Subject: Motor for our wafer aligner

Hello,

We build sorters for 200 mm silicon wafers. The aligner turns each wafer until its notch reaches a set angle. We need a 12 V DC motor with gearhead and encoder in one unit, 2,000 a year, at no more than €170 each.

At the output we need 0.6 Nm continuously and at least 70 rpm unloaded. It must creep smoothly through the last degrees, without pulling toward fixed positions. We want at least 2,000 encoder counts per output turn and no more than 1.5 degrees of backlash. The belt pulls sideways with up to 50 N, 10 mm in front of the mounting face.

The bay is 36 mm round, motor leads included, and 120 mm long from shaft tip to the back of the body. The unit may weigh 300 g. Our bracket has a 16 mm centring bore and takes four M2 screws on a 19 mm circle. The pulley has a 6 mm bore and a set screw, and sits 6 to 14 mm in front of the mounting face.

Our drives give up to 1 A, with an adjustable limit. One type has a six-way, the other a ten-way polarised ribbon header, 2.54 mm pitch, to IEC 60603-13. Both use contacts 1 to 6 for motor plus, 5 V, A, B, ground and motor minus. The same unit must serve both.

It works in clean-room air at 5 to 50 °C, below the wafer, so its dust must stay inside. It gets wiped with isopropanol. Nobody will service it: we undo four screws and one plug and fit another.

You are a small-motor workshop, so we assume hand assembly. Our tooling money covers three moulds at most.

Regards,
Aligner project, purchasing

---

**What the aligner asks of the shaft**

Two loads size the output end: 0.6 Nm of torque, and 50 N of belt pull 10 mm in front of the mounting face. I design for 0.7 Nm. The drive's limit is set to 0.8 A, the motor's rated current; without a limit, the stalled winding would draw about 4.6 A.

Smooth creeping matters as much as torque. The encoder can count on either side of the gears, but backlash always lies between motor and wafer.

**Choosing the layout**

| Question | Chosen | Alternative, and why it loses |
|---|---|---|
| Rotor | ironless coil cup round a fixed magnet | A slotted iron rotor is easier to wind, but its teeth pull toward fixed positions |
| Reduction | three planetary stages of 4:1 | Two stages of 8:1 need a sun one seventh of the ring. Even with a 31.5 mm ring pitch circle in the 36 mm bay, that is 15 teeth at module 0.3: undercut, with a 0.38 mm rim over a 3 mm shaft |
| Encoder | magnetic, on the motor shaft | On the output shaft it would need 500 lines for 2,000 counts; behind 64:1, ten pole pairs do it, which serves the price |

The units share one axis. Length is 16 (shaft) + 29.6 (gearhead) + 43.5 (motor) + 17.8 (encoder) = 106.9 mm.

**Getting 16 mNm out of a 28 mm motor**

The two-pole magnet is 17 mm across and 20 mm long. The coil runs between it and the steel housing with 0.25 mm of air on each side. The housing wall is 2.5 mm: an estimated 0.19 mWb per pole splits two ways, and spread over 30 mm of wall gives about 1.3 T.

I estimate 21 mNm/A, so 0.8 A gives about 16 mNm after friction. At 12 V, 12/0.021 = 571 rad/s, or about 5,300 rpm after losses.

A brass tube carries the magnet outside and both motor bearings inside. A wave washer preloads the bearings, so the rotor has no end play.

The commutator has seven segments. An odd number keeps the two brushes from changing segments together. Each brush is pressed by a leaf 0.1 mm thick, bent 18 degrees further than it sits, with about 0.24 N.

**Why 64:1, and what the teeth carry**

Speed allows at most 5,300/70 = 75:1. Torque needs 0.6/0.016 = 37.5:1 without losses, or about 55:1 at an assumed 68% efficiency. Three stages of 4:1 give 64:1, 83 rpm and 0.7 Nm.

Suns and planets have 21 teeth and the ring 63, at module 0.3. One hob cuts all the outside teeth, and one ring serves all stages.

At the output, each of three planets pushes its pin with 700/(3 × 6.3) = 37 N. Each tooth mesh carries half of that. With 473 as the factor for steel teeth at 20 degrees, the contact stress between sun and planet is 473 × √(2 × 18.5/(3 × 6.3)) = 660 MPa on a 3 mm face, so both are surface-hardened. The earlier stages carry less and have 2 mm planets. The second and third suns float round a centre pin, which helps the planets share the load.

**Keeping the belt out of the teeth**

Two 6 × 13 × 5 ball bearings stand 6 mm apart between centres. The belt loads the front one with 50 × 17.5/6 = 146 N and the rear one with 96 N. The shaft's weakest section is the 5 mm clip groove: 50 × 8.85 N·mm gives 36 MPa in bending, and 0.7 Nm adds 29 MPa in shear. The shaft turns under the pull, so fatigue governs: with handbook notch factors of 5 and 3, √((5 × 36)² + 3 × (3 × 29)²) = 235 MPa, against about 300 MPa, half the yield of 600 MPa.

Bearing play still lets the shaft tilt. At the limits, 0.023 mm of C3 clearance and 0.018 mm in the seat give each bearing 0.041 mm, which moves the rear ends of the last planets 0.041 × (1/2 + 9/6) = 0.08 mm toward the ring. Planet tips have 0.075 mm to the ring's roots. The ring's tooth gaps are widened by 0.04 mm, which gives the flanks 0.06/(2 tan 20°) = 0.08 mm. With only 0.02 mm, the flanks would have 0.055 mm and could jam. Even so, the tips can touch at the limits: the ring's gaps must become deeper and wider, or bearings and seats be paired for less play.

**Materials and processes at 2,000 a year**

Bar work needs no moulds, so most pieces are turned. The two moulds go where shape or insulation needs them. Moulding the encoder's base and cover as well would make four, over the limit.

| Pieces | Material | Process and what it asks |
|---|---|---|
| Motor housing | mild steel S235 | turned, zinc plated; thin rim for staking |
| Front plate | 11SMnPb30 | turned, drilled, zinc plated |
| Bearing tube, shaft collar, target hub, encoder base and cover | brass C360 | turned; plain steps and bores |
| Motor shaft | stainless 420 | turned, hardened, ground; one diameter |
| Field magnet; target magnet | NdFeB; ferrite | pressed, fired, ground; bonded, since they are brittle |
| Coil | copper wire | wound, baked to size |
| Coil plate | epoxy moulding compound | moulded round shaft and segments; withstands soldering |
| Brush cap | PBT-GF30 V0 | injection moulded; drafted bosses, no undercuts |
| Segments; brush springs | copper; phosphor bronze | stamped and formed |
| Terminals; thrust plate; encoder lid | brass C260; stainless 301; galvanised steel | laser cut flat |
| Ring gear | stainless 303 | turned, broached; teeth open at both ends |
| Adapter flange, front cap | stainless 303 | turned, drilled |
| Pinion, planets | 42CrMo4 | turned, hobbed; planets nitrided |
| Sun gear, output sun | 16MnCr5 | turned, hobbed, case-hardened |
| Carriers; output shaft | 11SMnPb30; stainless 420 | turned; pin holes reamed in one set-up |
| Sensor board | FR4 | etched, parts on one side |

Bearings, hardened pins, brushes, clips, screws, spacer and connectors are bought.

**One ribbon for two drives**

The motor's ribbon ends in a six-way socket for the first drive. An adapter lead takes it to a ten-way socket for the second. Bumps and keyways prevent reversal.

**Order of assembly**

1. Press the tube into the front plate, bond the magnet, press on the housing and magnetise.
2. Fit the bearings and wave washer. Slide in the finished rotor; add collar, clip and pinion.
3. Spread the brushes through slots in the cap, seat it, turn it to the neutral line and stake it.
4. Screw on the encoder base, which covers the slots, and press the target on to a gauge.
5. Build the gearhead from the output shaft backwards. The spacer between the inner rings is 0.05 mm wider than the cap's rib, which keeps the pressing force off the balls.
6. Screw the adapter and then the gearhead to the motor, with thread lock.
7. Fit board, cover, lid and leads; test in both directions.

**Check against the brief**

- Torque 0.6 Nm within 1 A: 0.7 Nm at 0.8 A by calculation; efficiency to be tested.
- Speed 70 rpm: 83 rpm by calculation; to be tested.
- Smooth creep: no toothed iron turns in the field, so the motor has no cogging; gear smoothness to be tested.
- 2,000 counts: met, 4 × 10 × 64 = 2,560.
- Backlash 1.5 degrees: nominally (0.05 + 0.02)/6.3 rad = 0.64 degrees in the last stage, 0.84 with the others. I estimate 1.2 at the tolerance limits; to be tested.
- Belt pull 50 N: shaft strength met, 235 of 300 MPa; tooth clearance under tilt missed at the limits of play until ring or bearings change, then to be tested.
- Bay: met, 107.4 of 120 mm long with the ribbon's cut ends; 28 mm across the housing and about 32 of 36 mm over the motor leads.
- Mass 300 g: estimated 250 g, to be weighed.
- Bracket, pulley and both drive headers: met, with a 16 mm pilot, four M2 holes on 19 mm, a 6 mm shaft with its flat 6 to 16 mm out, and polarised six- and ten-way sockets.
- 5 to 50 °C: winding temperature to be tested.
- Dust: the brush gear is enclosed and the bearings are shielded; particle count to be tested.
- Wiping: to be tested; it should suit the plated, stainless and PBT outside, but the shields do not seal against liquid, so it must not be flooded.
- Exchange by four screws and one plug: met.
- No servicing: gears and bearings are greased for life; brush and gear life to be tested.
- Three moulds at most: met, with two; the stamping, pressing and baking tools are not costed. Hand assembly: met, with gauges and jigs.
- €170: not costed; pieces, tools and assembly hours must be priced before release. Turned bar parts, bought pins and bearings, and the motor-side encoder serve it.

Weak spots that stay open:

- The encoder cannot see backlash, so the drive should approach the notch from one side.
- There is no brake; position is held only under power. The buyer must say whether that will do.
- Brush life is untested; the test needs the aligner's daily duty from the buyer.
- The ring gear is unhardened, so its wear needs a life test. The planets press it with 473 × √(2/3 × 18.5/(3 × 6.3)) = 380 MPa, much for soft 303; if it wears, it must be of nitrided steel.
- Pin holes must lie within 0.03 mm, which needs a coordinate measuring machine.

design.py (build123d, millimetres) builds the pieces and their assembly, and ends with product, the parts list, where each made piece names the folder of its shop programs. Its other words: bodies: what moves as one, the first standing still; joins: how the copies of a body hold; joints: a tree, each at 0 in the pose drawn; after: joints that move first; flexible: thin and springy; couples: gears, screws, belts and cables; cables: drawn only; order: each copy with the way it comes from, and how far; show: about six seconds of the product at work; stands: false if it is held, hung or bolted down; mounted: what a wall, door or bench holds; along: threaded on before the wire is fixed; planet: wheels on a carrier; part_of: the larger machine; in_place: wound, tied or threaded where it sits; yearly: how many are made in a year; spec: the ratings, loads, sizes and flows of such a product; harnesses: wires and cables with their ends, holds and runs, cut to length; fills: oil, gas, sand, potting or vacuum in a vessel, not drawn; tolerances: datums, sizes and fits that matter, by piece. Part 1 of 2:

FILE: design.py
"""Ironless 12 V DC motor with a 64:1 planetary gearhead and a magnetic encoder."""
from math import acos, cos, degrees, radians, sin, tan

from build123d import *

# Each piece has its axis on z. A name in _X is a place along the product, from the motor's front face.

EDGE, FINE_EDGE = 0.3, 0.15
TIGHT, SUN_TIGHT, TUBE_TIGHT, SHELL_TIGHT = 0.01, 0.02, 0.025, 0.03  # press fits, on the diameter
BEARING_FIT, SLIDE, PLAY, BOND = 0.01, 0.02, 0.05, 0.1  # bearing seats, pilots and planets, slip fits and glue gaps
LOOSE = 0.2  # play of moulded, fired and laser-cut pieces
M2, M2_CLEAR, M1_6, M1_6_CLEAR = 2, 2.2, 1.6, 1.8

VOLTS, RATED_AMPS, FREE_RPM, MOTOR_NMM, OUTPUT_NMM = 12, 0.8, 5300, 16, 700  # ratings; the drive limits the current

# Stator
MOTOR_D, HOUSING_L, RIM_TAPER = 28, 39.1, 1.2
PLATE_D, PLATE_T, PLATE_EDGE = 27.4, 2.4, 0.6
HOUSING_BORE, PLATE_SPIGOT, BRUSH_ROOM_D, BRUSH_ROOM_L = 23, 3.5, 24.5, 8.5
MOTOR_PILOT_D, MOTOR_PILOT_L, PLATE_BORE, MOTOR_PCD, MOTOR_SCREWS = 9, 1.2, 7.4, 14.6, 3
TUBE_D, TUBE_L, TUBE_BORE, TUBE_NOSE, TUBE_COLLAR_D, FAST_SEAT_Z = 10, 27, 5.8, 4.5, 12, 5
MAGNET_D, MAGNET_L = 17, 20  # 0.19 mWb a pole, 1.3 T in the housing's wall
SHAFT_D, MOTOR_RACE_D, MOTOR_BEARING_D, MOTOR_SEAT_L = 3, 4.3, 7, 3  # size 683
WAVE_D, WAVE_BORE, WAVE_T = 6.9, 5.2, 0.5  # the room that the squeezed washer takes
FAST_SEAT_D, FREE_SEAT_D = MOTOR_BEARING_D - BEARING_FIT, MOTOR_BEARING_D + BEARING_FIT
TUBE_X = PLATE_T + PLATE_SPIGOT - TUBE_NOSE
TUBE_END_X = TUBE_X + TUBE_L

# Rotor; heights on the coil plate run from its nose, and on a segment from its riser
SHAFT_X, SHAFT_L, KEY_L, KEY_DEPTH = -6.3, 59, 4, 0.4  # the key flat locks the coil plate
COLLAR_D, COLLAR_L, NOSE_D, NOSE_H = 5, 7.8, 4.2, 0.6  # the noses of collar and coil plate bear on the inner rings
ROTOR_GROOVE, ROTOR_CLIP_D, ROTOR_CLIP_T = 2.3, 6, 0.6  # clip to DIN 6799
COIL_D, COIL_BORE, COIL_L, STRAIGHT_L, COMB_W = 22.5, 17.5, 25.5, 4, 0.8
TAP_R, TAP_T = 6.5, 0.5
DISC_T, BAND_D, BAND_L, CORE_L = 3, 9.5, 1.4, 10.8
SEGMENTS, COMMUTATOR_D, SEGMENT_T, SEGMENT_L, SLOT_ANGLE, SKIM = 7, 6.5, 0.5, 5.7, 6, 0.1
RISER_W, RISER_R, RISER_BEND, RISER_NECK = 0.8, 8.2, 0.4, 1.3
TANG_NECK, TANG_L, TANG_ANGLE = 0.3, 0.7, 45
CORE_D = COMMUTATOR_D + 2 * (SKIM - SEGMENT_T)
DISC_Z = NOSE_H + DISC_T
RISER_Z = DISC_Z - SEGMENT_T
TRACK_Z = DISC_Z + BAND_L
KEY_Z = TUBE_END_X + CORE_L / 2 - SHAFT_X
ROTOR_GROOVE_Z = TUBE_X + FAST_SEAT_Z - COLLAR_L - ROTOR_CLIP_T - SHAFT_X

# Brush cap
CAP_D, CAP_PROUD, CAP_FLAT, STAKES = 26.6, 2, 0.4, 4
PANEL_W, PANEL_L, PANEL_SUNK, PANEL_AT = 2.4, 4, 0.3, (8.3, 1.2)
CAP_SUNK, CAP_WALL, CAP_BORE, CAP_HOLE, CAP_RECESS = 1.3, 1.8, 23.4, 3.6, 0.5
STAKE_W, STAKE_T, TAB_LUG = 4, 0.5, 0.7
SPREADER_L, SPREADER_W, SPREADER_AT = 3.4, 1, (3.9, 2.2)
BOSS_D, BOSS_L, ENCODER_PCD, PAD_WALL, CAP_FILLET, DRAFT = 3.6, 2, 8.8, 1.2, 0.5, 1
TERMINAL_OFF, TERMINAL_W, TERMINAL_T = 8, 2.4, 0.5
TAB_L, TAB_HOLE, TERMINAL_JOG, JOG_L, JOG_SUNK, POST_W, ARM_CLEAR = 5, 1, 1.2, 1.8, 0.6, 2, 0.6
BRUSH_X, BRUSH_L, BRUSH_W, BRUSH_H = 35.4, 3, 2, 2
LEAF_T, LEAF_BEND, LEAF_TIP, FOOT_FREE = 0.1, 0.4, 1.3, 2
LEAF_FREE = 18  # degrees that the leaf is bent further than it sits, toward the shaft: 0.24 N over 2.4 mm
CAP_L = CAP_SUNK + CAP_PROUD
CAP_X = PLATE_T + HOUSING_L - CAP_SUNK
BRUSH_BACK = COMMUTATOR_D / 2 + BRUSH_H
FOOT_END = BRUSH_BACK - FOOT_FREE - POST_W
FOOT_TOP = TERMINAL_OFF - TERMINAL_T / 2
POST_L = CAP_X - BRUSH_X + BRUSH_L / 2

# Gearhead
GEARHEAD_D, RING_L, NOSE_L = 23, 23.3, 6.3
OUTPUT_D, OUTPUT_PROUD, OUTPUT_EDGE = 6, 16, 0.5
FLAT_L, FLAT_DEPTH, FLAT_TURN = 10, 0.5, -45
PILOT_D, PILOT_L, MOUNT_PCD, MOUNT_HOLES, MOUNT_DEPTH = 16, 1, 19, 4, 4  # mounting face
MODULE, PRESSURE, BACKLASH, TEETH, STAGES, PLANETS = 0.3, 20, 0.02, 21, 3, 3  # suns and planets alike
RING_BACKLASH = 0.04  # room for the output planets when a belt's pull tilts the shaft in its bearings
FACE, CARRIER_T, OUTPUT_FACE, OUTPUT_DISC_T, PINION_L = 2, 2, 3, 3, 4  # the last stage is the wide one
FLOAT, CARRIER_D, SUN_HUB_D, SUN_BORE = 0.1, 17.8, 5, 2.15  # the suns float on the centre pin and share the load
PIN_HOLE, PIN_POSITION, PIN_EDGE, CENTRE_PIN_L = 2, 0.03, 0.2, 12
RING_TIP_D, RING_THREAD, RING_PITCH, THREAD_EDGE, RELIEF_D, RELIEF_W = 18.4, 21, 0.5, 0.4, 21.2, 0.9
REGISTER_D, REGISTER_L, NOSE_SPIGOT, NOSE_RECESS = 20.2, 1.5, 5.8, 6.1
ADAPTER_T, HEAD_BORE, HEAD_DEPTH, THRUST_BORE, THRUST_T = 4.2, 4, 2.2, 8, 0.3
OUTPUT_RACE_D, OUTPUT_BEARING_D, OUTPUT_SEAT_L = 8.2, 13, 5  # size 686 with C3 clearance
RIB_BORE, SHOULDER_D, SPACER_L = 11.5, 8, 1
SHIM_T, CLIP_GROOVE, CLIP_D, CLIP_T = 0.2, 5, 11, 0.7  # clip to DIN 6799; the shim is picked to fill the room behind it
PIN_D = PIN_HOLE + TIGHT
JOURNAL_D = OUTPUT_D + BEARING_FIT / 2  # the middle of k6
OUTPUT_SEAT_D = OUTPUT_BEARING_D + BEARING_FIT / 2  # the middle of H6
SPIGOT_D = REGISTER_D - SLIDE
RING_TEETH = 3 * TEETH
STAGE_RATIO = 1 + RING_TEETH / TEETH
ORBIT = MODULE * TEETH
GEAR_D = MODULE * (TEETH + 2)
RING_RECESS = ADAPTER_T + FLOAT + THRUST_T
FACES, DISCS = [FACE, FACE, OUTPUT_FACE], [CARRIER_T, CARRIER_T, OUTPUT_DISC_T]
CARRIER_X = [-RING_RECESS - sum(FACES[:n] + DISCS[:n]) - 2 * n * FLOAT for n in range(1, STAGES + 1)]
GEARS_X = [x + disc + FLOAT for x, disc in zip(CARRIER_X, DISCS)]
MOUNT_X = -RING_L - NOSE_L
RIB_Z = OUTPUT_SEAT_L - PILOT_L
RIB_END_Z = RIB_Z + SPACER_L - PLAY  # narrower than the spacer, so that nothing is pressed through the balls
SKIRT_Z = RIB_Z + SPACER_L + OUTPUT_SEAT_L
OUTPUT_TIP = MOUNT_X - OUTPUT_PROUD - CARRIER_X[-1]
SHOULDER_Z = MOUNT_X + SKIRT_Z - CARRIER_X[-1]
CLIP_X = MOUNT_X - PILOT_L - SHIM_T - CLIP_T
GROOVE_Z = CLIP_X - CARRIER_X[-1]

# Encoder
ENCODER_D, COVER_L, NECK_D, NECK_L, RIM_T, LID_D, LID_SUNK = 16.5, 15.8, 12.5, 1.5, 0.5, 15, 0.2
NOTCH_W, NOTCH_Y, RIBBON_UP, RIBBON_PITCH, STUB_D, STUB_L = 7.8, 5.5, 6.2, 1.27, 0.95, 1.2
BASE_BORE, BASE_WALL_L, BASE_FLOOR, BASE_HOLE = 13, 9.5, 2.7, 4
COVER_BORE, LID_T, BOARD_D, BOARD_T, BOARD_SUNK, WIRES_Y = 14.4, 0.5, 13.7, 1, 0.7, 5.3
TARGET_D, TARGET_BORE, TARGET_T, TARGET_GAP, HUB_D, HUB_L = 12, 6, 2.5, 1.9, 8, 4.5
BASE_X = CAP_X + CAP_L - CAP_RECESS
RIM_Z = CAP_RECESS + NECK_L
COVER_X = BASE_X + RIM_Z + RIM_T
COVER_SEAT_L = BASE_WALL_L + BOARD_T + 2 * LOOSE
BOARD_X = COVER_X + BASE_WALL_L
TARGET_END_X = BOARD_X - TARGET_GAP
LID_X = COVER_X + COVER_L - LID_SUNK - LID_T

# Connectors to IEC 60603-13, and cable ties
CONTACT_PITCH, CONTACT_PIN, CONTACT_GAP, SOCKET_T, SOCKET_H, SOCKET_BODY_H, SOCKET_ENDS = 2.54, 0.64, 0.6, 6, 10.5, 6.5, 4.6
HEADER_L, HEADER_T, HEADER_H, HEADER_BAY_L, HEADER_BAY_H, LATCH_SLOT_W = 24.5, 8.6, 13.3, 14, 3.5, 2.8
POLARISER_W, POLARISER_H, KEYWAY_W = 3.8, 0.9, 4.5
TIE_W, TIE_T, TIE_ROOM_L, TIE_ROOM_T, TIE_HEAD = 2.5, 1, 8.2, 3.2, 4.6
SLEEVE_WALL, SLEEVE_GRIP = 0.25, 3
SLEEVE_SECTIONS = [(3.5, 1.2), (3.8, 2.2), (3.6, 2.6), (3, 2.4), (2.4, 2.2)]
SLEEVE_LINES = {1: [(SLEEVE_GRIP, 0, 0), (6, 0, 0.3), (10, 0, 2.2), (14.5, 0.8, 4.6), (19, 2.7, 5)],  # from the terminal: back, in, up
                -1: [(SLEEVE_GRIP, 0, 0), (6, 0, 0.3), (10, 0, 1), (15.5, 1, 2.2), (20.5, 3.2, 3.6)]}

# The coil of cable: places are (x, z), or (x, z, slope); the connectors lie square to it
HEADER_PLACE, DRIVE_PLACE, FORK_PLACE = (78.1, 19.5, -36), (89.8, 19.7, 22), (81.5, 28.6, 12)
TIE_PLACES = [(90, 28.2, 3), (102, 14.3, -122)]
ENCODER_PATH = [(66, 18), (69.6, 15), (73, 17.6), (74.6, 22.4), (78, 26.8)]
LEAD_PATH = [(69, 26.5), (78, 27.8)]
RIBBON_PATH = [(86, 29.1), (90, 29.3), (95, 29.3), (101.5, 26.5), (104.5, 19.9), (102.9, 13.7), (95, 6.8), (87, 5.4),
               (79.3, 8.7), (75, 15.7), (76.9, 22.2), (83, 26.7), (90, 28.2), (95, 28.2), (100.8, 25.7), (103.4, 19.9),
               (102, 14.3), (98.7, 12.3), (95, 12.7)]
ADAPTER_PATH = [(84, 22.8), (86.5, 25.8), (90, 27.1), (95, 27.1), (100.1, 24.9), (102.3, 19.9), (102.1, 17.3)]
ADAPTER_TURN = [(100.1, 13.5), (96.8, 13.4)]

LOW = (Align.CENTER, Align.CENTER, Align.MIN)
CUT, UP = Mode.SUBTRACT, (0, 0, 1)


def polar(r, angle):
    return r * cos(radians(angle)), r * sin(radians(angle))


def round_step(d, z0, z1, mode=Mode.ADD):
    """A turned diameter, or a bore, from z0 to z1."""
    with Locations((0, 0, z0)):
        Cylinder(d / 2, z1 - z0, align=LOW, mode=mode)


def turn_down(d, z0, z1):
    """Takes off all that lies outside a diameter, from z0 to z1."""
    ring = Face(Wire.make_circle(MOTOR_D), [Wire.make_circle(d / 2)])
    extrude(Pos(Z=z0) * ring, z1 - z0, UP, mode=CUT)


def rims(builder, *places):
    """The circular edges at each (diameter, z)."""
    return [e for e in builder.edges().filter_by(GeomType.CIRCLE) for d, z in places
            if abs(2 * e.radius - d) < 1e-3 and (e.arc_center - Vector(0, 0, z)).length < 1e-3]


def toothed(teeth, root_d, tip_d, thinned):
    """An involute outline with a tooth on +x."""
    pitch_r = MODULE * teeth / 2
    base_r, root_r, tip_r = pitch_r * cos(radians(PRESSURE)), root_d / 2, tip_d / 2

    def rolled(r):
        return degrees(tan(acos(base_r / r)) - acos(base_r / r))

    start = max(base_r, root_r)
    half = 90 / teeth - degrees(thinned / 2 / pitch_r) + rolled(pitch_r)
    flank = [(r, half - rolled(r)) for r in (start + (tip_r - start) * k / 4 for k in range(5))]
    foot, land = flank[0][1], flank[-1][1]
    with BuildLine() as tooth:
        for side in (-1, 1):
            Spline([polar(r, side * a) for r, a in flank])
            if start > root_r:
                Line(polar(root_r, side * foot), polar(start, side * foot))
        CenterArc((0, 0), tip_r, -land, 2 * land)
        CenterArc((0, 0), root_r, foot, 360 / teeth - 2 * foot)
    return Face(Wire([edge.rotate(Axis.Z, 360 * k / teeth) for k in range(teeth) for edge in tooth.edges()]))


GEAR = toothed(TEETH, MODULE * (TEETH - 2.5), GEAR_D, BACKLASH)
RING_GAPS = toothed(RING_TEETH, RING_TIP_D, MODULE * (RING_TEETH + 2.5), -RING_BACKLASH)


def make_motor_housing(staked=True):
    """The magnet's return path; four lugs of its rim are staked over the brush cap."""
    with BuildPart() as p:
        round_step(MOTOR_D, 0, HOUSING_L)
        round_step(HOUSING_BORE, 0, HOUSING_L, CUT)
        round_step(BRUSH_ROOM_D, HOUSING_L - BRUSH_ROOM_L, HOUSING_L, CUT)
        round_step(CAP_D + LOOSE, HOUSING_L - CAP_SUNK, HOUSING_L, CUT)
        chamfer(rims(p, (MOTOR_D, 0), (HOUSING_BORE, 0)), EDGE)
        chamfer(rims(p, (MOTOR_D, HOUSING_L)), EDGE, RIM_TAPER, reference=p.faces().sort_by(Axis.Z)[-1])
        if staked:
            with BuildSketch(Plane.XY.offset(HOUSING_L)):
                with PolarLocations(CAP_D / 2 - CAP_FLAT, STAKES, -90):
                    Rectangle(CAP_FLAT + LOOSE, STAKE_W, align=(Align.MIN, Align.CENTER))
            extrude(amount=-STAKE_T)
    return p.part


def make_front_plate():
    back = PLATE_T + PLATE_SPIGOT
    with BuildPart() as p:
        round_step(PLATE_D, 0, PLATE_T)
        round_step(HOUSING_BORE + SHELL_TIGHT, PLATE_T, back)
        round_step(MOTOR_PILOT_D - SLIDE, -MOTOR_PILOT_L, 0)
        round_step(PLATE_BORE, -MOTOR_PILOT_L, back, CUT)
        round_step(TUBE_D, TUBE_X - EDGE, back, CUT)
        chamfer(rims(p, (PLATE_D, 0)), PLATE_EDGE)
        chamfer(rims(p, (HOUSING_BORE + SHELL_TIGHT, back), (TUBE_D, back), (MOTOR_PILOT_D - SLIDE, -MOTOR_PILOT_L)), EDGE)
        with PolarLocations(MOTOR_PCD / 2, MOTOR_SCREWS):
            Hole(M2 / 2)
    return p.part


def make_bearing_tube():
    """The front bearing is fast in it, clear of the nose that the plate squeezes; the rear one slides on its wave washer."""
    with BuildPart() as p:
        round_step(TUBE_D + TUBE_TIGHT, 0, TUBE_NOSE)
        round_step(TUBE_COLLAR_D, TUBE_NOSE, TUBE_L - MAGNET_L)
        round_step(TUBE_D - BOND, TUBE_L - MAGNET_L, TUBE_L)
        Hole(TUBE_BORE / 2)
        round_step(PLATE_BORE, 0, FAST_SEAT_Z, CUT)
        round_step(FAST_SEAT_D, FAST_SEAT_Z, FAST_SEAT_Z + MOTOR_SEAT_L, CUT)
        round_step(FREE_SEAT_D, TUBE_L - MOTOR_SEAT_L - WAVE_T, TUBE_L, CUT)
        chamfer(rims(p, (TUBE_D + TUBE_TIGHT, 0), (TUBE_D - BOND, TUBE_L)), EDGE)
        chamfer(rims(p, (FAST_SEAT_D, FAST_SEAT_Z), (FREE_SEAT_D, TUBE_L)), FINE_EDGE)
    return p.part


def make_field_magnet():
    """Two poles, across the diameter."""
    with BuildPart() as p:
        round_step(MAGNET_D, 0, MAGNET_L)
        Hole(TUBE_D / 2)
        chamfer(p.edges().filter_by(GeomType.CIRCLE), EDGE)
    return p.part


def make_motor_shaft():
    with BuildPart() as p:
        round_step(SHAFT_D, 0, SHAFT_L)
        chamfer(p.edges().filter_by(GeomType.CIRCLE), EDGE)
        turn_down(ROTOR_GROOVE, ROTOR_GROOVE_Z, ROTOR_GROOVE_Z + ROTOR_CLIP_T + PLAY)
        with Locations((SHAFT_D / 2, 0, KEY_Z)):
            Box(2 * KEY_DEPTH, SHAFT_D, KEY_L, mode=CUT)
    return p.part


def make_shaft_collar():
    """A loose sleeve between the front bearing and the rotor's clip; its length sets the preload."""
    with BuildPart() as p:
        round_step(NOSE_D, 0, NOSE_H)
        round_step(COLLAR_D, NOSE_H, COLLAR_L)
        Hole((SHAFT_D + SLIDE) / 2)
    return p.part


def make_coil():
    """A self-supporting cup of seven lapped hexagonal sections, each tapped to a riser.

    A section runs along the shaft in one of the fourteen bundles, and back in the opposite one;
    the slanted ends cross in two layers. The slits are left by the mandrel's combs.
    """
    with BuildPart() as p:
        round_step(COIL_D, 0, COIL_L)
        Hole(COIL_BORE / 2)
        with Locations((0, 0, COIL_L / 2)), PolarLocations(COIL_BORE / 2, 2 * SEGMENTS):
            Box(COIL_D / 2, COMB_W, STRAIGHT_L, mode=CUT)
        with Locations((0, 0, COIL_L)), PolarLocations(TAP_R, SEGMENTS):
            Box((COIL_D + COIL_BORE) / 4 - TAP_R, RISER_W, TAP_T, align=(Align.MIN, Align.CENTER, Align.MIN))
    return p.part


def make_commutator_segment(turned=True):
    """A curved bar, with a riser for its tap at one end and an anchor tang at the other."""
    inner, outer = CORE_D / 2, CORE_D / 2 + SEGMENT_T
    middle, bend = inner + SEGMENT_T / 2, RISER_BEND + SEGMENT_T / 2
    span = 360 / SEGMENTS - SLOT_ANGLE
    with BuildPart() as p:
        with BuildSketch(Plane.XZ.rotated((0, 0, -span / 2))):
            Polygon((inner, RISER_NECK), (outer, RISER_NECK), (outer, SEGMENT_L), (inner, SEGMENT_L), align=None)
        revolve(axis=Axis.Z, revolution_arc=span)
        with BuildSketch(Plane.XZ):
            with BuildLine():
                FilletPolyline((RISER_R, SEGMENT_T / 2), (middle, SEGMENT_T / 2), (middle, RISER_NECK), radius=bend)
                neck = Line((middle, SEGMENT_L), (middle, SEGMENT_L + TANG_NECK))
                knee = JernArc(neck @ 1, neck % 1, bend, TANG_ANGLE)
                PolarLine(knee @ 1, TANG_L, 90 + TANG_ANGLE)
            trace(line_width=SEGMENT_T)
        extrude(amount=RISER_W / 2, both=True)
        if turned:
            turn_down(COMMUTATOR_D, TRACK_Z - RISER_Z, CORE_L)
    return p.part


def rotor_inserts():
    """The shaft and the segments, as they stand in the coil plate's mould."""
    segment = make_commutator_segment(turned=False)
    return [Pos(Z=SHAFT_X - TUBE_END_X) * make_motor_shaft(),
            *[Pos(Z=RISER_Z) * Rot(Z=360 * k / SEGMENTS) * segment for k in range(SEGMENTS)]]


def make_coil_plate(turned=True):
    """Its band closes over the bars' front ends, and its tip over their tangs; the slots between them stay open."""
    inserts, tip_d = rotor_inserts(), COMMUTATOR_D + 2 * SKIM
    with BuildPart() as p:
        round_step(NOSE_D, 0, NOSE_H)
        round_step(COIL_BORE - BOND, NOSE_H, DISC_Z)
        round_step(BAND_D, DISC_Z, TRACK_Z)
        round_step(CORE_D, TRACK_Z, CORE_L)
        round_step(tip_d, RISER_Z + SEGMENT_L, CORE_L)
        chamfer(rims(p, (tip_d, CORE_L)), 2 * EDGE)  # lead-in for the brushes
        with BuildSketch(Plane.XY.offset(TRACK_Z)):
            with PolarLocations(0, SEGMENTS, 180 / SEGMENTS):
                Polygon((0, 0), polar(tip_d, -SLOT_ANGLE / 2), polar(tip_d, SLOT_ANGLE / 2), align=None)
            Circle(CORE_D / 2, mode=CUT)
        extrude(amount=CORE_L, mode=CUT)
        add(inserts, mode=CUT)
        if turned:
            turn_down(COMMUTATOR_D, TRACK_Z, CORE_L)
    return p.part


def make_brush_cap(boss_hole=M1_6):
    slots = [(side * TERMINAL_OFF, TERMINAL_OFF) for side in (-1, 1)]
    pad_edge = TERMINAL_OFF - TERMINAL_W / 2 - TERMINAL_JOG - PAD_WALL
    jogs = [(side * (TERMINAL_OFF - TERMINAL_JOG / 2), TERMINAL_OFF) for side in (-1, 1)]
    with BuildPart() as p:
        round_step(CAP_D, 0, CAP_L)
        with BuildSketch(Plane.XY.offset(CAP_SUNK - STAKE_T)):  # flats, with a ledge for each stake
            with PolarLocations(CAP_D / 2, STAKES, -90):
                Rectangle(2 * CAP_FLAT, CAP_D / 2)
        extrude(amount=CAP_L, mode=CUT)
        fillet(p.edges().group_by(Axis.Z)[-1], EDGE)
        with BuildSketch() as hollow:  # the hollow leaves a pad round each terminal
            Circle(CAP_BORE / 2)
            with Locations((0, FOOT_TOP - PAD_WALL)), GridLocations(2 * pad_edge + CAP_D, 0, 2, 1):
                Rectangle(CAP_D, CAP_D, align=(Align.CENTER, Align.MIN), mode=CUT)
            fillet([v for v in hollow.vertices() if v.Y > 1], CAP_FILLET + EDGE)
        extrude(amount=CAP_L - CAP_WALL, mode=CUT)
        with BuildSketch(Plane.XY.offset(CAP_L - CAP_WALL)):
            with PolarLocations(ENCODER_PCD / 2, 2, 90):
                Circle(BOSS_D / 2)
        extrude(amount=-BOSS_L, taper=DRAFT)
        fillet([e for e in p.edges() if abs(e.center().Z - CAP_L + CAP_WALL) < 1e-3], CAP_FILLET)
        round_step(NECK_D + LOOSE, CAP_L - CAP_RECESS, CAP_L, CUT)
        with Locations((0, PANEL_AT[1], CAP_L)), GridLocations(2 * PANEL_AT[0], 0, 2, 1):
            Box(PANEL_W, PANEL_L, 2 * PANEL_SUNK, mode=CUT)
        Hole(CAP_HOLE / 2)
        with PolarLocations(ENCODER_PCD / 2, 2, 90):
            Hole(boss_hole / 2)
        with BuildSketch():  # two pins enter inside the free leaves and slide out to lift the brushes; the encoder covers the slots
            with Locations((0, SPREADER_AT[1])), GridLocations(2 * SPREADER_AT[0], 0, 2, 1):
                SlotOverall(SPREADER_L, SPREADER_W)
        extrude(amount=CAP_L, mode=CUT)
        with Locations(slots):
            Box(TERMINAL_W, TERMINAL_T, CAP_L, align=LOW, mode=CUT)
        with Locations(jogs):
            Box(TERMINAL_W + TERMINAL_JOG, TERMINAL_T, JOG_L, align=LOW, mode=CUT)
    return p.part


def make_terminal(staked=True):
    """A cranked post for the brush spring, a shoulder inside the cap, and a solder tab whose edges are staked down outside it."""
    half, post, arm = TERMINAL_W / 2, FOOT_END - TERMINAL_OFF, -ARM_CLEAR - POST_W
    with BuildPart() as p:
        with BuildSketch() as blank:
            Polygon((half, CAP_L + TAB_L), (-half, CAP_L + TAB_L), (-half, JOG_L), (-half - TERMINAL_JOG, JOG_L),
                    (-half - TERMINAL_JOG, -ARM_CLEAR), (post, -ARM_CLEAR), (post, -POST_L),
                    (post + POST_W, -POST_L), (post + POST_W, arm), (half - TERMINAL_JOG, arm),
                    (half - TERMINAL_JOG, JOG_SUNK), (half, JOG_SUNK), align=None)
            fillet(blank.vertices().group_by(Axis.Y)[-1], TERMINAL_W / 3)
            fillet([v for v in blank.vertices() if v.Y < JOG_L - EDGE], EDGE)
            with Locations((0, CAP_L + TAB_L - half)):
                Circle(TAB_HOLE / 2, mode=CUT)
            if staked:
                for foot, mode in ((CAP_L, Mode.ADD), (CAP_L + TAB_LUG, CUT)):
                    with Locations((0, foot)), GridLocations(TERMINAL_W, 0, 2, 1):
                        Rectangle(TAB_LUG, TAB_LUG, align=(Align.CENTER, Align.MIN), mode=mode)
        extrude(amount=TERMINAL_T / 2, both=True)
    return p.part


def make_brush_spring():
    """Foot and brush are both on the shaft's side of the leg, so the overbend presses the brush on the commutator."""
    back, under = BRUSH_BACK + LEAF_T, FOOT_TOP - LEAF_T
    with BuildPart() as p:
        with BuildSketch() as leaf:
            Polygon((BRUSH_BACK, -LEAF_TIP), (back, -LEAF_TIP), (back, FOOT_TOP), (FOOT_END, FOOT_TOP),
                    (FOOT_END, under), (BRUSH_BACK, under), align=None)
            fillet(leaf.vertices().sort_by_distance((BRUSH_BACK, under))[0], LEAF_BEND)
            fillet(leaf.vertices().sort_by_distance((back, FOOT_TOP))[0], LEAF_BEND + LEAF_T)
        extrude(amount=BRUSH_L / 2, both=True)
    return p.part


def make_adapter_flange():
    """Centred on the motor's pilot; its spigot centres the ring gear, and M21 x 0.5 draws it on."""
    thread_end = ADAPTER_T - REGISTER_L
    with BuildPart() as p:
        round_step(RING_THREAD, 0, thread_end)
        round_step(SPIGOT_D, thread_end, ADAPTER_T)
        Hole(MOTOR_PILOT_D / 2)
        chamfer(rims(p, (RING_THREAD, 0), (MOTOR_PILOT_D, 0)), EDGE)
        chamfer(rims(p, (RING_THREAD, thread_end)), THREAD_EDGE)
        chamfer(rims(p, (SPIGOT_D, ADAPTER_T)), FINE_EDGE)
        with Locations((0, 0, ADAPTER_T)), PolarLocations(MOTOR_PCD / 2, MOTOR_SCREWS):
            CounterBoreHole(M2_CLEAR / 2, HEAD_BORE / 2, HEAD_DEPTH)
    return p.part


def make_ring_gear():
    """Each end has a thread, its relief, and a register next to the teeth."""
    front, rear = NOSE_RECESS - REGISTER_L, RING_L - RING_RECESS + REGISTER_L
    with BuildPart() as p:
        round_step(GEARHEAD_D, 0, RING_L)
        round_step(REGISTER_D, 0, NOSE_RECESS, CUT)
        round_step(RING_THREAD, 0, front, CUT)
        round_step(RELIEF_D, front - RELIEF_W, front, CUT)
        round_step(REGISTER_D, RING_L - RING_RECESS, RING_L, CUT)
        round_step(RING_THREAD, rear, RING_L, CUT)
        round_step(RELIEF_D, rear, rear + RELIEF_W, CUT)
        chamfer(rims(p, (GEARHEAD_D, 0), (GEARHEAD_D, RING_L), (REGISTER_D, front), (REGISTER_D, rear)), FINE_EDGE)
        extrude(RING_GAPS, RING_L, UP, mode=CUT)
    return p.part


def make_front_cap():
    """Screwed into the ring gear, M21 x 0.5, and centred by a skirt round the output disc."""
    back = NOSE_L + NOSE_SPIGOT
    with BuildPart() as p:
        round_step(GEARHEAD_D, 0, NOSE_L)
        round_step(PILOT_D, -PILOT_L, 0)
        round_step(SPIGOT_D, NOSE_L, back)
        round_step(RING_THREAD, NOSE_L + RELIEF_W, back - REGISTER_L)
        Hole(RIB_BORE / 2)
        round_step(OUTPUT_SEAT_D, -PILOT_L, RIB_Z, CUT)
        round_step(OUTPUT_SEAT_D, RIB_END_Z, back, CUT)
        round_step(RING_TIP_D, SKIRT_Z, back, CUT)
        chamfer(rims(p, (GEARHEAD_D, 0)), EDGE)
        chamfer(rims(p, (RING_THREAD, back - REGISTER_L)), THREAD_EDGE)
        chamfer(rims(p, (GEARHEAD_D, NOSE_L), (PILOT_D, -PILOT_L), (SPIGOT_D, back),
                     (OUTPUT_SEAT_D, -PILOT_L), (OUTPUT_SEAT_D, SKIRT_Z)), FINE_EDGE)
        with PolarLocations(MOUNT_PCD / 2, MOUNT_HOLES):
            round_step(M2, 0, MOUNT_DEPTH, CUT)
            round_step(0.8 * M2, 0, MOUNT_DEPTH + 0.8, CUT)
    return p.part


def make_output_shaft():
    """In one piece with the last carrier; the centre pin ends in the disc, short of the journal."""
    with BuildPart() as p:
        round_step(CARRIER_D, 0, OUTPUT_DISC_T)
        round_step(SHOULDER_D, SHOULDER_Z, 0)
        round_step(OUTPUT_D, OUTPUT_TIP, GROOVE_Z)
        round_step(CLIP_GROOVE, GROOVE_Z, GROOVE_Z + CLIP_T + PLAY)
        round_step(JOURNAL_D, GROOVE_Z + CLIP_T + PLAY, SHOULDER_Z)
        chamfer(rims(p, (OUTPUT_D, OUTPUT_TIP)), OUTPUT_EDGE)
        with Locations((OUTPUT_D / 2, 0, OUTPUT_TIP)):
            Box(2 * FLAT_DEPTH, OUTPUT_D, FLAT_L, align=LOW, mode=CUT)
        with PolarLocations(ORBIT, PLANETS):
            Hole(PIN_HOLE / 2)
        with Locations((0, 0, OUTPUT_DISC_T)):
            Hole(PIN_HOLE / 2, OUTPUT_DISC_T + 0.5)
    return p.part


def make_carrier():
    with BuildPart() as p:
        round_step(CARRIER_D, 0, CARRIER_T)
        Hole(SUN_HUB_D / 2)
        chamfer(rims(p, (SUN_HUB_D, 0), (SUN_HUB_D, CARRIER_T)), FINE_EDGE)
        with PolarLocations(ORBIT, PLANETS):
            Hole(PIN_HOLE / 2)
    return p.part


def make_planet(face=FACE):
    with BuildPart() as p:
        extrude(GEAR, face, UP)
        Hole((PIN_D + SLIDE) / 2)
    return p.part


def make_output_planet():
    return make_planet(OUTPUT_FACE)


def make_sun_gear(face=FACE):
    end = face + FLOAT + CARRIER_T
    with BuildPart() as p:
        extrude(GEAR, face + FLOAT, UP)
        round_step(SUN_HUB_D + SUN_TIGHT, face + FLOAT, end)
        chamfer(rims(p, (SUN_HUB_D + SUN_TIGHT, end)), FINE_EDGE)
        Hole(SUN_BORE / 2)
    return p.part


def make_output_sun():
    return make_sun_gear(OUTPUT_FACE)


def make_pinion():
    """Flush with the shaft's end, it stays clear of the first carrier when the planets lie on the thrust plate."""
    with BuildPart() as p:
        extrude(GEAR, PINION_L, UP)
        Hole((SHAFT_D - TIGHT) / 2)
    return p.part


def make_thrust_plate():
    with BuildPart() as p:
        round_step(REGISTER_D - LOOSE, 0, THRUST_T)
        Hole(THRUST_BORE / 2)
    return p.part


def make_encoder_base():
    """Its wall takes the cover outside and the board in a recess at its end."""
    end = BOARD_X - BASE_X + BOARD_SUNK
    with BuildPart() as p:
        round_step(NECK_D, 0, RIM_Z)
        round_step(ENCODER_D, RIM_Z, RIM_Z + RIM_T)
        round_step(LID_D - PLAY, RIM_Z + RIM_T, end)
        round_step(BASE_BORE, BASE_FLOOR, end, CUT)
        round_step(BOARD_D + LOOSE, end - BOARD_SUNK, end, CUT)
        chamfer(rims(p, (LID_D - PLAY, end)), EDGE)
        chamfer(rims(p, (NECK_D, 0), (ENCODER_D, RIM_Z)), FINE_EDGE)
        Hole(BASE_HOLE / 2)
        with PolarLocations(ENCODER_PCD / 2, 2, 90):
            Hole(M1_6_CLEAR / 2)
    return p.part


def make_target_hub():
    with BuildPart() as p:
        round_step(HUB_D, 0, HUB_L - TARGET_T)
        round_step(TARGET_BORE - LOOSE, HUB_L - TARGET_T, HUB_L)
        chamfer(rims(p, (TARGET_BORE - LOOSE, HUB_L)), EDGE)
        Hole((SHAFT_D - TIGHT) / 2)
    return p.part


def make_target_magnet(thickness=TARGET_T):
    """Ten pole pairs on its face."""
    with BuildPart() as p:
        round_step(TARGET_D, 0, thickness)
        Hole(TARGET_BORE / 2)
        chamfer(p.edges().filter_by(GeomType.CIRCLE), EDGE)
    return p.part


def make_sensor_board():
    with BuildPart() as p:
        round_step(BOARD_D, 0, BOARD_T)
    return p.part


def make_encoder_cover():
    with BuildPart() as p:
        round_step(ENCODER_D, 0, COVER_L)
        Hole(COVER_BORE / 2)
        round_step(LID_D, 0, COVER_SEAT_L, CUT)
        round_step(LID_D, LID_X - COVER_X, COVER_L, CUT)
        chamfer(rims(p, (ENCODER_D, 0), (ENCODER_D, COVER_L), (LID_D, 0)), FINE_EDGE)
    return p.part


def make_encoder_lid():
    with BuildPart() as p:
        with BuildSketch():
            Circle((LID_D - LOOSE) / 2)
            with Locations((0, NOTCH_Y)):
                RectangleRounded(NOTCH_W, NOTCH_W, RIBBON_PITCH / 2, align=(Align.CENTER, Align.MIN), mode=CUT)
        extrude(amount=LID_T)
    return p.part


# Bought parts
def make_ring(bore, d, width):
    """A bearing's ring, a shim or a washer."""
    with BuildPart() as p:
        round_step(d, 0, width)
        Hole(bore / 2)
    return p.part


def make_bearing(bore, race, d, width):
    return make_ring(bore, race, width), make_ring(race + 2 * BOND, d, width)


def make_brush():
    with BuildPart() as p:
        with BuildSketch():
            Rectangle(BRUSH_BACK, BRUSH_W, align=(Align.MIN, Align.CENTER))
            Circle(COMMUTATOR_D / 2, mode=CUT)
        extrude(amount=BRUSH_L / 2, both=True)
    return p.part


def make_roller(length):
    with BuildPart() as p:
        round_step(PIN_D, 0, length)
        chamfer(p.edges().filter_by(GeomType.CIRCLE), PIN_EDGE)
    return p.part


def make_clip(groove, d, thickness):
    with BuildPart() as p:
        with BuildSketch():
            Circle(d / 2)
            Circle(groove / 2, mode=CUT)
            Rectangle(d, 0.8 * groove, align=(Align.MIN, Align.CENTER), mode=CUT)
        extrude(amount=thickness)
    return p.part


def make_adapter_screw(length=5, head_d=3.8, head_h=2, key=1.5):
    with BuildPart() as p:
        round_step(M2, -length, 0)
        round_step(head_d, 0, head_h)
        with BuildSketch(Plane.XY.offset(head_h)):
            RegularPolygon(key / 2, 6, major_radius=False)
        extrude(amount=-head_h / 2, mode=CUT)
    return p.part


def make_encoder_screw(d=M1_6, length=6, head_d=3.2, head_h=1.3):
    with BuildPart() as p:
        round_step(d, -length, 0)
        round_step(head_d, 0, head_h)
        fillet(rims(p, (head_d, head_h)), head_h / 2)
        with BuildSketch(Plane.XY.offset(head_h)):
            Rectangle(d, d / 4)
            Rectangle(d / 4, d)
        extrude(amount=-head_h / 2, mode=CUT)
    return p.part


def make_socket(columns):
    """A two-row ribbon socket with its cover, strain relief and polarising bump; it mates at z = 0."""
    length = columns * CONTACT_PITCH + SOCKET_ENDS
    with BuildPart() as p:
        Box(length, SOCKET_T, SOCKET_H - 1.5, align=LOW)
        Box(length, SOCKET_T - 2, SOCKET_H, align=LOW)
        with Locations((0, -SOCKET_T / 2)):
            Box(POLARISER_W, 2 * POLARISER_H, SOCKET_BODY_H - 1, align=LOW)
        with GridLocations(CONTACT_PITCH, CONTACT_PITCH, columns, 2):
            Box(1, 1, 1.5, align=LOW, mode=CUT)
            Box(CONTACT_GAP, CONTACT_GAP, SOCKET_BODY_H - 1, align=LOW, mode=CUT)
        with Locations((0, 0, SOCKET_BODY_H - 1)), GridLocations(length, 0, 2, 1):  # the cover's latches in their windows
            Box(1.6, 2.2, 4, mode=CUT)
        with Locations((0, 0, SOCKET_BODY_H - 1)):
            Box(length - 0.4, 1.2, 3)
        with Locations((0, 0, SOCKET_BODY_H + 0.3)), GridLocations(0, SOCKET_T, 1, 2):  # the cable's slot
            Box(columns * CONTACT_PITCH + 0.4, 1, 1, mode=CUT)
    return p.part


def make_header():
    """A six-way shrouded cable header with a keyway for the socket's bump; its mouth is at z = HEADER_H."""
    floor = HEADER_H - SOCKET_BODY_H
    with BuildPart() as p:
        Box(HEADER_L, HEADER_T, HEADER_H, align=LOW)
        chamfer(p.edges(), EDGE)
        Box(HEADER_BAY_L, HEADER_T, HEADER_BAY_H, align=LOW, mode=CUT)
        with GridLocations((HEADER_L + HEADER_BAY_L) / 2, 0, 2, 1):
            Box(2.6, HEADER_T - 2, HEADER_BAY_H, align=LOW, mode=CUT)
            with Locations((0, 0, 1.2)):
                Cylinder(0.6, HEADER_T - 1, rotation=(90, 0, 0))
        with Locations((0, 0, floor)):
            Box(3 * CONTACT_PITCH + SOCKET_ENDS, SOCKET_T, SOCKET_BODY_H, align=LOW, mode=CUT)
            Box(HEADER_L, LATCH_SLOT_W, SOCKET_BODY_H, align=LOW, mode=CUT)
            Box(KEYWAY_W, HEADER_T, SOCKET_BODY_H, align=(Align.CENTER, Align.MAX, Align.MIN), mode=CUT)
            with GridLocations(CONTACT_PITCH, CONTACT_PITCH, 3, 2):
                Box(CONTACT_PIN, CONTACT_PIN, SOCKET_BODY_H - 1.5, align=LOW)
        with BuildSketch(Plane.XZ):  # pivot holes for latches
            with Locations((0, HEADER_H - 4)), GridLocations(HEADER_L - 3, 0, 2, 1):
                Circle(0.7)
        extrude(amount=HEADER_T, both=True, mode=CUT)
    return p.part


def make_cable_tie():
    with BuildPart() as p:
        with BuildSketch():
            RectangleRounded(TIE_ROOM_L + 2 * TIE_T, TIE_ROOM_T + 2 * TIE_T, 2 * TIE_T)
            RectangleRounded(TIE_ROOM_L, TIE_ROOM_T, TIE_T, mode=CUT)
        extrude(amount=TIE_W / 2, both=True)
        with BuildSketch():
            with Locations((TIE_ROOM_L / 2 + TIE_HEAD / 2, TIE_ROOM_T / 2)):
                RectangleRounded(TIE_HEAD, TIE_HEAD, TIE_T / 2)
        extrude(amount=TIE_HEAD / 2, both=True)
        with Locations((TIE_ROOM_L / 2 + TIE_HEAD / 2, TIE_ROOM_T / 2)):  # the cut tail
            Box(TIE_T, TIE_HEAD / 2 + TIE_T, TIE_W, align=(Align.CENTER, Align.MIN, Align.CENTER))
    return p.part


def make_ribbon_stub():
    """What is left at the lid of an outer core, where it is cut free to go to the motor."""
    with BuildPart() as p:
        round_step(STUB_D, 0, STUB_L)
    return p.part


def sleeve_line(side):
    return [(side * (TERMINAL_OFF - inward), TERMINAL_OFF + up, back) for back, inward, up in SLEEVE_LINES[side]]


def make_sleeve(side):
    """Heat-shrink tube over a terminal and its lead."""
    with BuildPart() as p:
        for wall, mode in ((0, Mode.ADD), (2 * SLEEVE_WALL, CUT)):
            for centre, (wide, thick) in zip(sleeve_line(side), SLEEVE_SECTIONS):
                with BuildSketch(Plane(centre)):
                    SlotOverall(wide - wall, thick - wall)
            loft(mode=mode)
        with BuildSketch(), Locations((side * TERMINAL_OFF, TERMINAL_OFF)):
            SlotOverall(*SLEEVE_SECTIONS[0])
            Rectangle(TERMINAL_W, TERMINAL_T, mode=CUT)
        extrude(amount=SLEEVE_GRIP)
        with Locations((side * TERMINAL_OFF, TERMINAL_OFF)):
            Box(TERMINAL_W + TAB_LUG, TERMINAL_T, TAB_LUG, align=LOW, mode=CUT)
    return p.part


# Places
AXIS_Z = MOTOR_D / 2
FLIP = Rot(X=180)


def at(x, turn=0):
    """On the product's axis, with z toward the encoder and y up."""
    return Plane((x, 0, AXIS_Z), (0, 1, 0), (1, 0, 0)).location * Rot(Z=turn)


def around(x, r, count, turn=0):
    return [at(x, turn + 360 * k / count) * Pos(r, 0) for k in range(count)]


def lying(x, z, slope):
    """In the coil of cable: x across the ribbon, z rising by the slope."""
    return Pos(x, 0, z - AXIS_Z) * at(0) * Rot(X=-slope)

HEADER_AT = lying(*HEADER_PLACE)
RIBBON_SOCKET_AT = HEADER_AT * Pos(Z=HEADER_H - SOCKET_BODY_H)
DRIVE_SOCKET_AT = lying(*DRIVE_PLACE) * Pos(X=CONTACT_PITCH)
TIES_AT = [lying(*TIE_PLACES[0]), lying(*TIE_PLACES[1]) * Rot(Y=180)]
SIDES = [Rot(), Rot(Y=180)]
MOTOR_BEARINGS_AT = [at(TUBE_X + FAST_SEAT_Z), at(TUBE_END_X - MOTOR_SEAT_L)]
OUTPUT_BEARINGS_AT = [at(MOUNT_X - PILOT_L), at(MOUNT_X + RIB_Z + SPACER_L)]
PINS_AT = [place for x in CARRIER_X for place in around(x, ORBIT, PLANETS, FLAT_TURN)]
PLANETS_AT = [place for x in GEARS_X for place in around(x, ORBIT, PLANETS, FLAT_TURN)]

if __name__ == "__main__":
    motor_inner, motor_outer = make_bearing(SHAFT_D, MOTOR_RACE_D, MOTOR_BEARING_D, MOTOR_SEAT_L)
    output_inner, output_outer = make_bearing(OUTPUT_D, OUTPUT_RACE_D, OUTPUT_BEARING_D, OUTPUT_SEAT_L)
    segment, terminal = make_commutator_segment(), make_terminal()
    leaf, brush, tie, stub = make_brush_spring(), make_brush(), make_cable_tie(), make_ribbon_stub()
    carrier, planet, pin = make_carrier(), make_planet(), make_roller(CARRIER_T + FACE)
    output_planet, output_pin = make_output_planet(), make_roller(OUTPUT_DISC_T + OUTPUT_FACE)
    adapter_screw, encoder_screw = make_adapter_screw(), make_encoder_screw()
    assembly = Compound(children=[
        at(PLATE_T) * make_motor_housing(),  # Motor housing-1
        at(0) * make_front_plate(),  # Front plate-1
        at(TUBE_X) * make_bearing_tube(),  # Bearing tube-1
        at(TUBE_END_X - MAGNET_L) * make_field_magnet(),  # Field magnet-1
        *[place * motor_outer for place in MOTOR_BEARINGS_AT],  # Motor bearing outer
        *[place * motor_inner for place in MOTOR_BEARINGS_AT],  # Motor bearing inner
        at(TUBE_END_X - MOTOR_SEAT_L - WAVE_T) * make_ring(WAVE_BORE, WAVE_D, WAVE_T),  # Wave washer-1
        at(SHAFT_X) * make_motor_shaft(),  # Motor shaft-1
        MOTOR_BEARINGS_AT[0] * FLIP * make_shaft_collar(),  # Shaft collar-1
        at(SHAFT_X + ROTOR_GROOVE_Z) * make_clip(ROTOR_GROOVE, ROTOR_CLIP_D, ROTOR_CLIP_T),  # Rotor clip-1
        at(TUBE_END_X) * make_coil_plate(),  # Coil plate-1
        *[place * segment for place in around(TUBE_END_X + RISER_Z, 0, SEGMENTS)],  # Commutator segment
        at(TUBE_END_X + DISC_Z - COIL_L) * make_coil(),  # Coil-1
        at(CAP_X) * make_brush_cap(),  # Brush cap-1
        *[at(CAP_X) * Pos(Y=TERMINAL_OFF) * Rot(X=90) * side * Pos(TERMINAL_OFF, 0) * terminal for side in SIDES],  # Terminal
        *[at(BRUSH_X) * side * leaf for side in SIDES],  # Brush spring
        *[at(BRUSH_X) * side * brush for side in SIDES],  # Brush
        at(0) * FLIP * make_adapter_flange(),  # Adapter flange-1
        *[place * FLIP * adapter_screw for place in around(HEAD_DEPTH - ADAPTER_T, MOTOR_PCD / 2, MOTOR_SCREWS)],  # Adapter screw, thread lock
        at(-RING_RECESS) * make_thrust_plate(),  # Thrust plate-1
        at(-RING_L, FLAT_TURN) * make_ring_gear(),  # Ring gear-1
        at(SHAFT_X, FLAT_TURN) * make_pinion(),  # Pinion-1
        at(GEARS_X[1], FLAT_TURN) * make_sun_gear(),  # Sun gear-1
        at(GEARS_X[2], FLAT_TURN) * make_output_sun(),  # Output sun-1
        *[at(x, FLAT_TURN) * carrier for x in CARRIER_X[:-1]],  # Carrier
        *[place * pin for place in PINS_AT[:-PLANETS]],  # Planet pin
        *[place * planet for place in PLANETS_AT[:-PLANETS]],  # Planet
        *[place * output_pin for place in PINS_AT[-PLANETS:]],  # Output planet pin
        *[place * output_planet for place in PLANETS_AT[-PLANETS:]],  # Output planet
        at(CARRIER_X[-1], FLAT_TURN) * make_output_shaft(),  # Output shaft-1
        at(CARRIER_X[-1]) * make_roller(CENTRE_PIN_L),  # Centre pin-1
        at(MOUNT_X, FLAT_TURN) * make_front_cap(),  # Front cap-1
        *[place * output_outer for place in OUTPUT_BEARINGS_AT],  # Output bearing outer
        *[place * output_inner for place in OUTPUT_BEARINGS_AT],  # Output bearing inner
        at(MOUNT_X + RIB_Z) * make_ring(OUTPUT_D + PLAY, SHOULDER_D, SPACER_L),  # Bearing spacer-1
        at(CLIP_X + CLIP_T) * make_ring(OUTPUT_D + PLAY, SHOULDER_D, SHIM_T),  # Shim-1
        at(CLIP_X) * make_clip(CLIP_GROOVE, CLIP_D, CLIP_T),  # Clip-1
        at(BASE_X) * make_encoder_base(),  # Encoder base-1
        *[place * encoder_screw for place in around(BASE_X + BASE_FLOOR, ENCODER_PCD / 2, 2, 90)],  # Encoder screw, thread lock
        at(TARGET_END_X - HUB_L) * make_target_hub(),  # Target hub-1
        at(TARGET_END_X - TARGET_T) * make_target_magnet(),  # Target magnet-1
        at(BOARD_X + BOARD_T) * Rot(Y=180) * make_sensor_board(),  # Sensor board-1
        at(COVER_X) * make_encoder_cover(),  # Encoder cover-1
        at(LID_X) * make_encoder_lid(),  # Encoder lid-1
        *[at(LID_X) * Pos(side * 2.5 * RIBBON_PITCH, NOTCH_Y + STUB_D / 2) * stub for side in (-1, 1)],  # Ribbon stub
        at(CAP_X + CAP_L) * make_sleeve(1),  # Minus sleeve-1
        at(CAP_X + CAP_L) * make_sleeve(-1),  # Plus sleeve-1
        RIBBON_SOCKET_AT * make_socket(3),  # Ribbon socket-1
        HEADER_AT * make_header(),  # Header-1
        DRIVE_SOCKET_AT * make_socket(5),  # Drive socket-1
        *[place * tie for place in TIES_AT],  # Cable tie
    ])


def made(name, material, finish, **more):
    return {name: {"folder": name.lower().replace(" ", "_"), "material": material, "finish": finish, **more}}


def copies(name, count, first=0):
    return [f"{name}-{first + k + 1}" for k in range(count)]


def of_stage(name, k):
    return copies(name, PLANETS, PLANETS * k) if k < STAGES - 1 else copies(f"Output {name.lower()}", PLANETS)


def point(place, x=0, y=0, z=0):
    return list((place * Pos(x, y, z)).position)


def way(slope):
    return [cos(radians(slope)), 0, sin(radians(slope))]


def hinge(body, on, place):
    return {"name": body, "type": "hinge", "on": on, "moves": body, "at": point(place), "axis": REAR}


def put(names, side, travel=50):
    return {"put": [names] if isinstance(names, str) else names, "from": side, "travel": travel}


def led(places, y=0):
    """Points on a smooth curve through the places (x, z), along which a cable is dressed."""
    curve = Spline([(x, y, z) for x, z in places])
    count = round(curve.length / 3)
    return [list(curve @ (k / count)) for k in range(count + 1)]


def ribbon(start, end, nets, shift=0):
    return {"kind": f"ribbon {len(nets)}-way", "from": start, "to": end,
            "cores": [[net, str(n), str(n + shift), "grey", CORES[net]] for n, net in enumerate(nets, 1)]}


def fit(d, z, size, centre=(0, 0)):
    return {"at": [centre[0] + d / 2, centre[1], z], "size": size}


def level(d, z, within):
    return {"at": [d / 2, 0, z], "place": within}


def ring_thread(male, z0, z1):
    return [{"male": male, "d": RING_THREAD, "pitch": RING_PITCH, "from": [0, 0, z0], "to": [0, 0, z1]}]


FRONT, REAR, NEAR, FAR = [-1, 0, 0], [1, 0, 0], [0, -1, 0], [0, 1, 0]
TRAIN = ["rotor", "carrier 1", "carrier 2", "output"]
SUNS = ["Pinion-1", "Sun gear-1", "Output sun-1"]
CARRIERS = ["Carrier-1", "Carrier-2", "Output shaft-1"]
PLANET_BODIES = [(f"planet {PLANETS * k + n}", name, k) for k in range(STAGES) for n, name in enumerate(of_stage("Planet", k), 1)]
BARS = copies("Commutator segment", SEGMENTS)
POLES, ENCODER_NETS = {"Minus": 1, "Plus": -1}, ["+5V", "A", "B", "GND"]  # the supply cores screen A and B from the motor's
CORES = {"M+": RATED_AMPS, **dict.fromkeys(ENCODER_NETS, 0.01), "M-": RATED_AMPS}
PIN_FITS = [{**fit(PIN_HOLE, CARRIER_T / 2, "H5", polar(ORBIT, 360 * k / PLANETS)), "position": PIN_POSITION} for k in range(PLANETS)]
GEAR_STEEL, TEMPERED_STEEL, ROLLER_STEEL = "case-hardening steel 16MnCr5", "alloy steel 42CrMo4", "bearing steel 100Cr6"
YELLOW_ZINC = "#a8946a zinc"

product = {
    "name": "DC gearmotor with encoder",
    "yearly": 2000,
    "part_of": "wafer aligner",
    "stands": False,
    "mounted": ["Front cap-1"],
    "pieces": {
        **made("Motor housing", "mild steel S235", YELLOW_ZINC, set=True),
        **made("Front plate", "free-cutting steel 11SMnPb30", YELLOW_ZINC),
        **made("Bearing tube", "brass C360", "brass"),
        **made("Field magnet", "magnet NdFeB", "nickel"),  # grade N35SH
        **made("Motor shaft", "stainless steel 420", "stainless steel"),
        **made("Shaft collar", "brass C360", "brass"),
        **made("Coil", "copper winding", "copper"),
        **made("Coil plate", "epoxy moulding compound", "#6b5a3c plastic"),  # a thermoset, which bears the soldering of the taps
        **made("Commutator segment", "copper ETP", "copper"),
        **made("Brush cap", "PBT-GF30 V0", "black plastic"),
        **made("Terminal", "brass C260", "tin", set=True),
        **made("Brush spring", "phosphor bronze", "bronze", flexible=True),
        **made("Adapter flange", "stainless steel 303", "stainless steel", threads=ring_thread(True, 0, ADAPTER_T - REGISTER_L)),
        **made("Ring gear", "stainless steel 303", "stainless steel",
               threads=ring_thread(False, RING_L, RING_L - RING_RECESS + REGISTER_L + RELIEF_W)
               + ring_thread(False, 0, NOSE_RECESS - REGISTER_L - RELIEF_W)),
        **made("Thrust plate", "stainless spring steel 301", "stainless steel"),
        **made("Pinion", TEMPERED_STEEL, "steel"),
        **made("Sun gear", GEAR_STEEL, "steel"),
        **made("Planet", TEMPERED_STEEL, "steel"),
        **made("Output sun", GEAR_STEEL, "steel"),
        **made("Output planet", TEMPERED_STEEL, "steel"),
        **made("Carrier", "free-cutting steel 11SMnPb30", "steel"),
        **made("Output shaft", "stainless steel 420", "stainless steel"),  # bar sold tempered, yield 600 MPa
        **made("Front cap", "stainless steel 303", "stainless steel",
               threads=ring_thread(True, NOSE_L + RELIEF_W, NOSE_L + NOSE_SPIGOT - REGISTER_L)),
        **made("Encoder base", "brass C360", "chrome"),
        **made("Target hub", "brass C360", "brass"),
        **made("Target magnet", "ceramic ferrite magnet", "ceramic ferrite magnet"),
        **made("Sensor board", "FR4", "green plastic"),
        **made("Encoder cover", "brass C360", "chrome"),
        **made("Encoder lid", "galvanised steel DX51D", "zinc steel"),
        "Motor bearing outer": {"bought": "BEARING 683"},
        "Motor bearing inner": {"bought": "BEARING 683"},
        "Output bearing outer": {"bought": "BEARING 686"},
        "Output bearing inner": {"bought": "BEARING 686"},
        "Wave washer": {"bought": "bearing preload wave washer 5.2 x 6.9, free height 0.9", "material": "spring steel", "finish": "steel"},
        "Shim": {"bought": "shim ring 6 x 8 x 0.2", "material": "stainless steel 304", "finish": "stainless steel"},
        "Clip": {"bought": "DIN6799 5"},
        "Rotor clip": {"bought": "DIN6799 2.3"},
        "Bearing spacer": {"bought": "ground spacer ring 6 x 8 x 1, within 0.01", "material": "stainless steel 304", "finish": "stainless steel"},
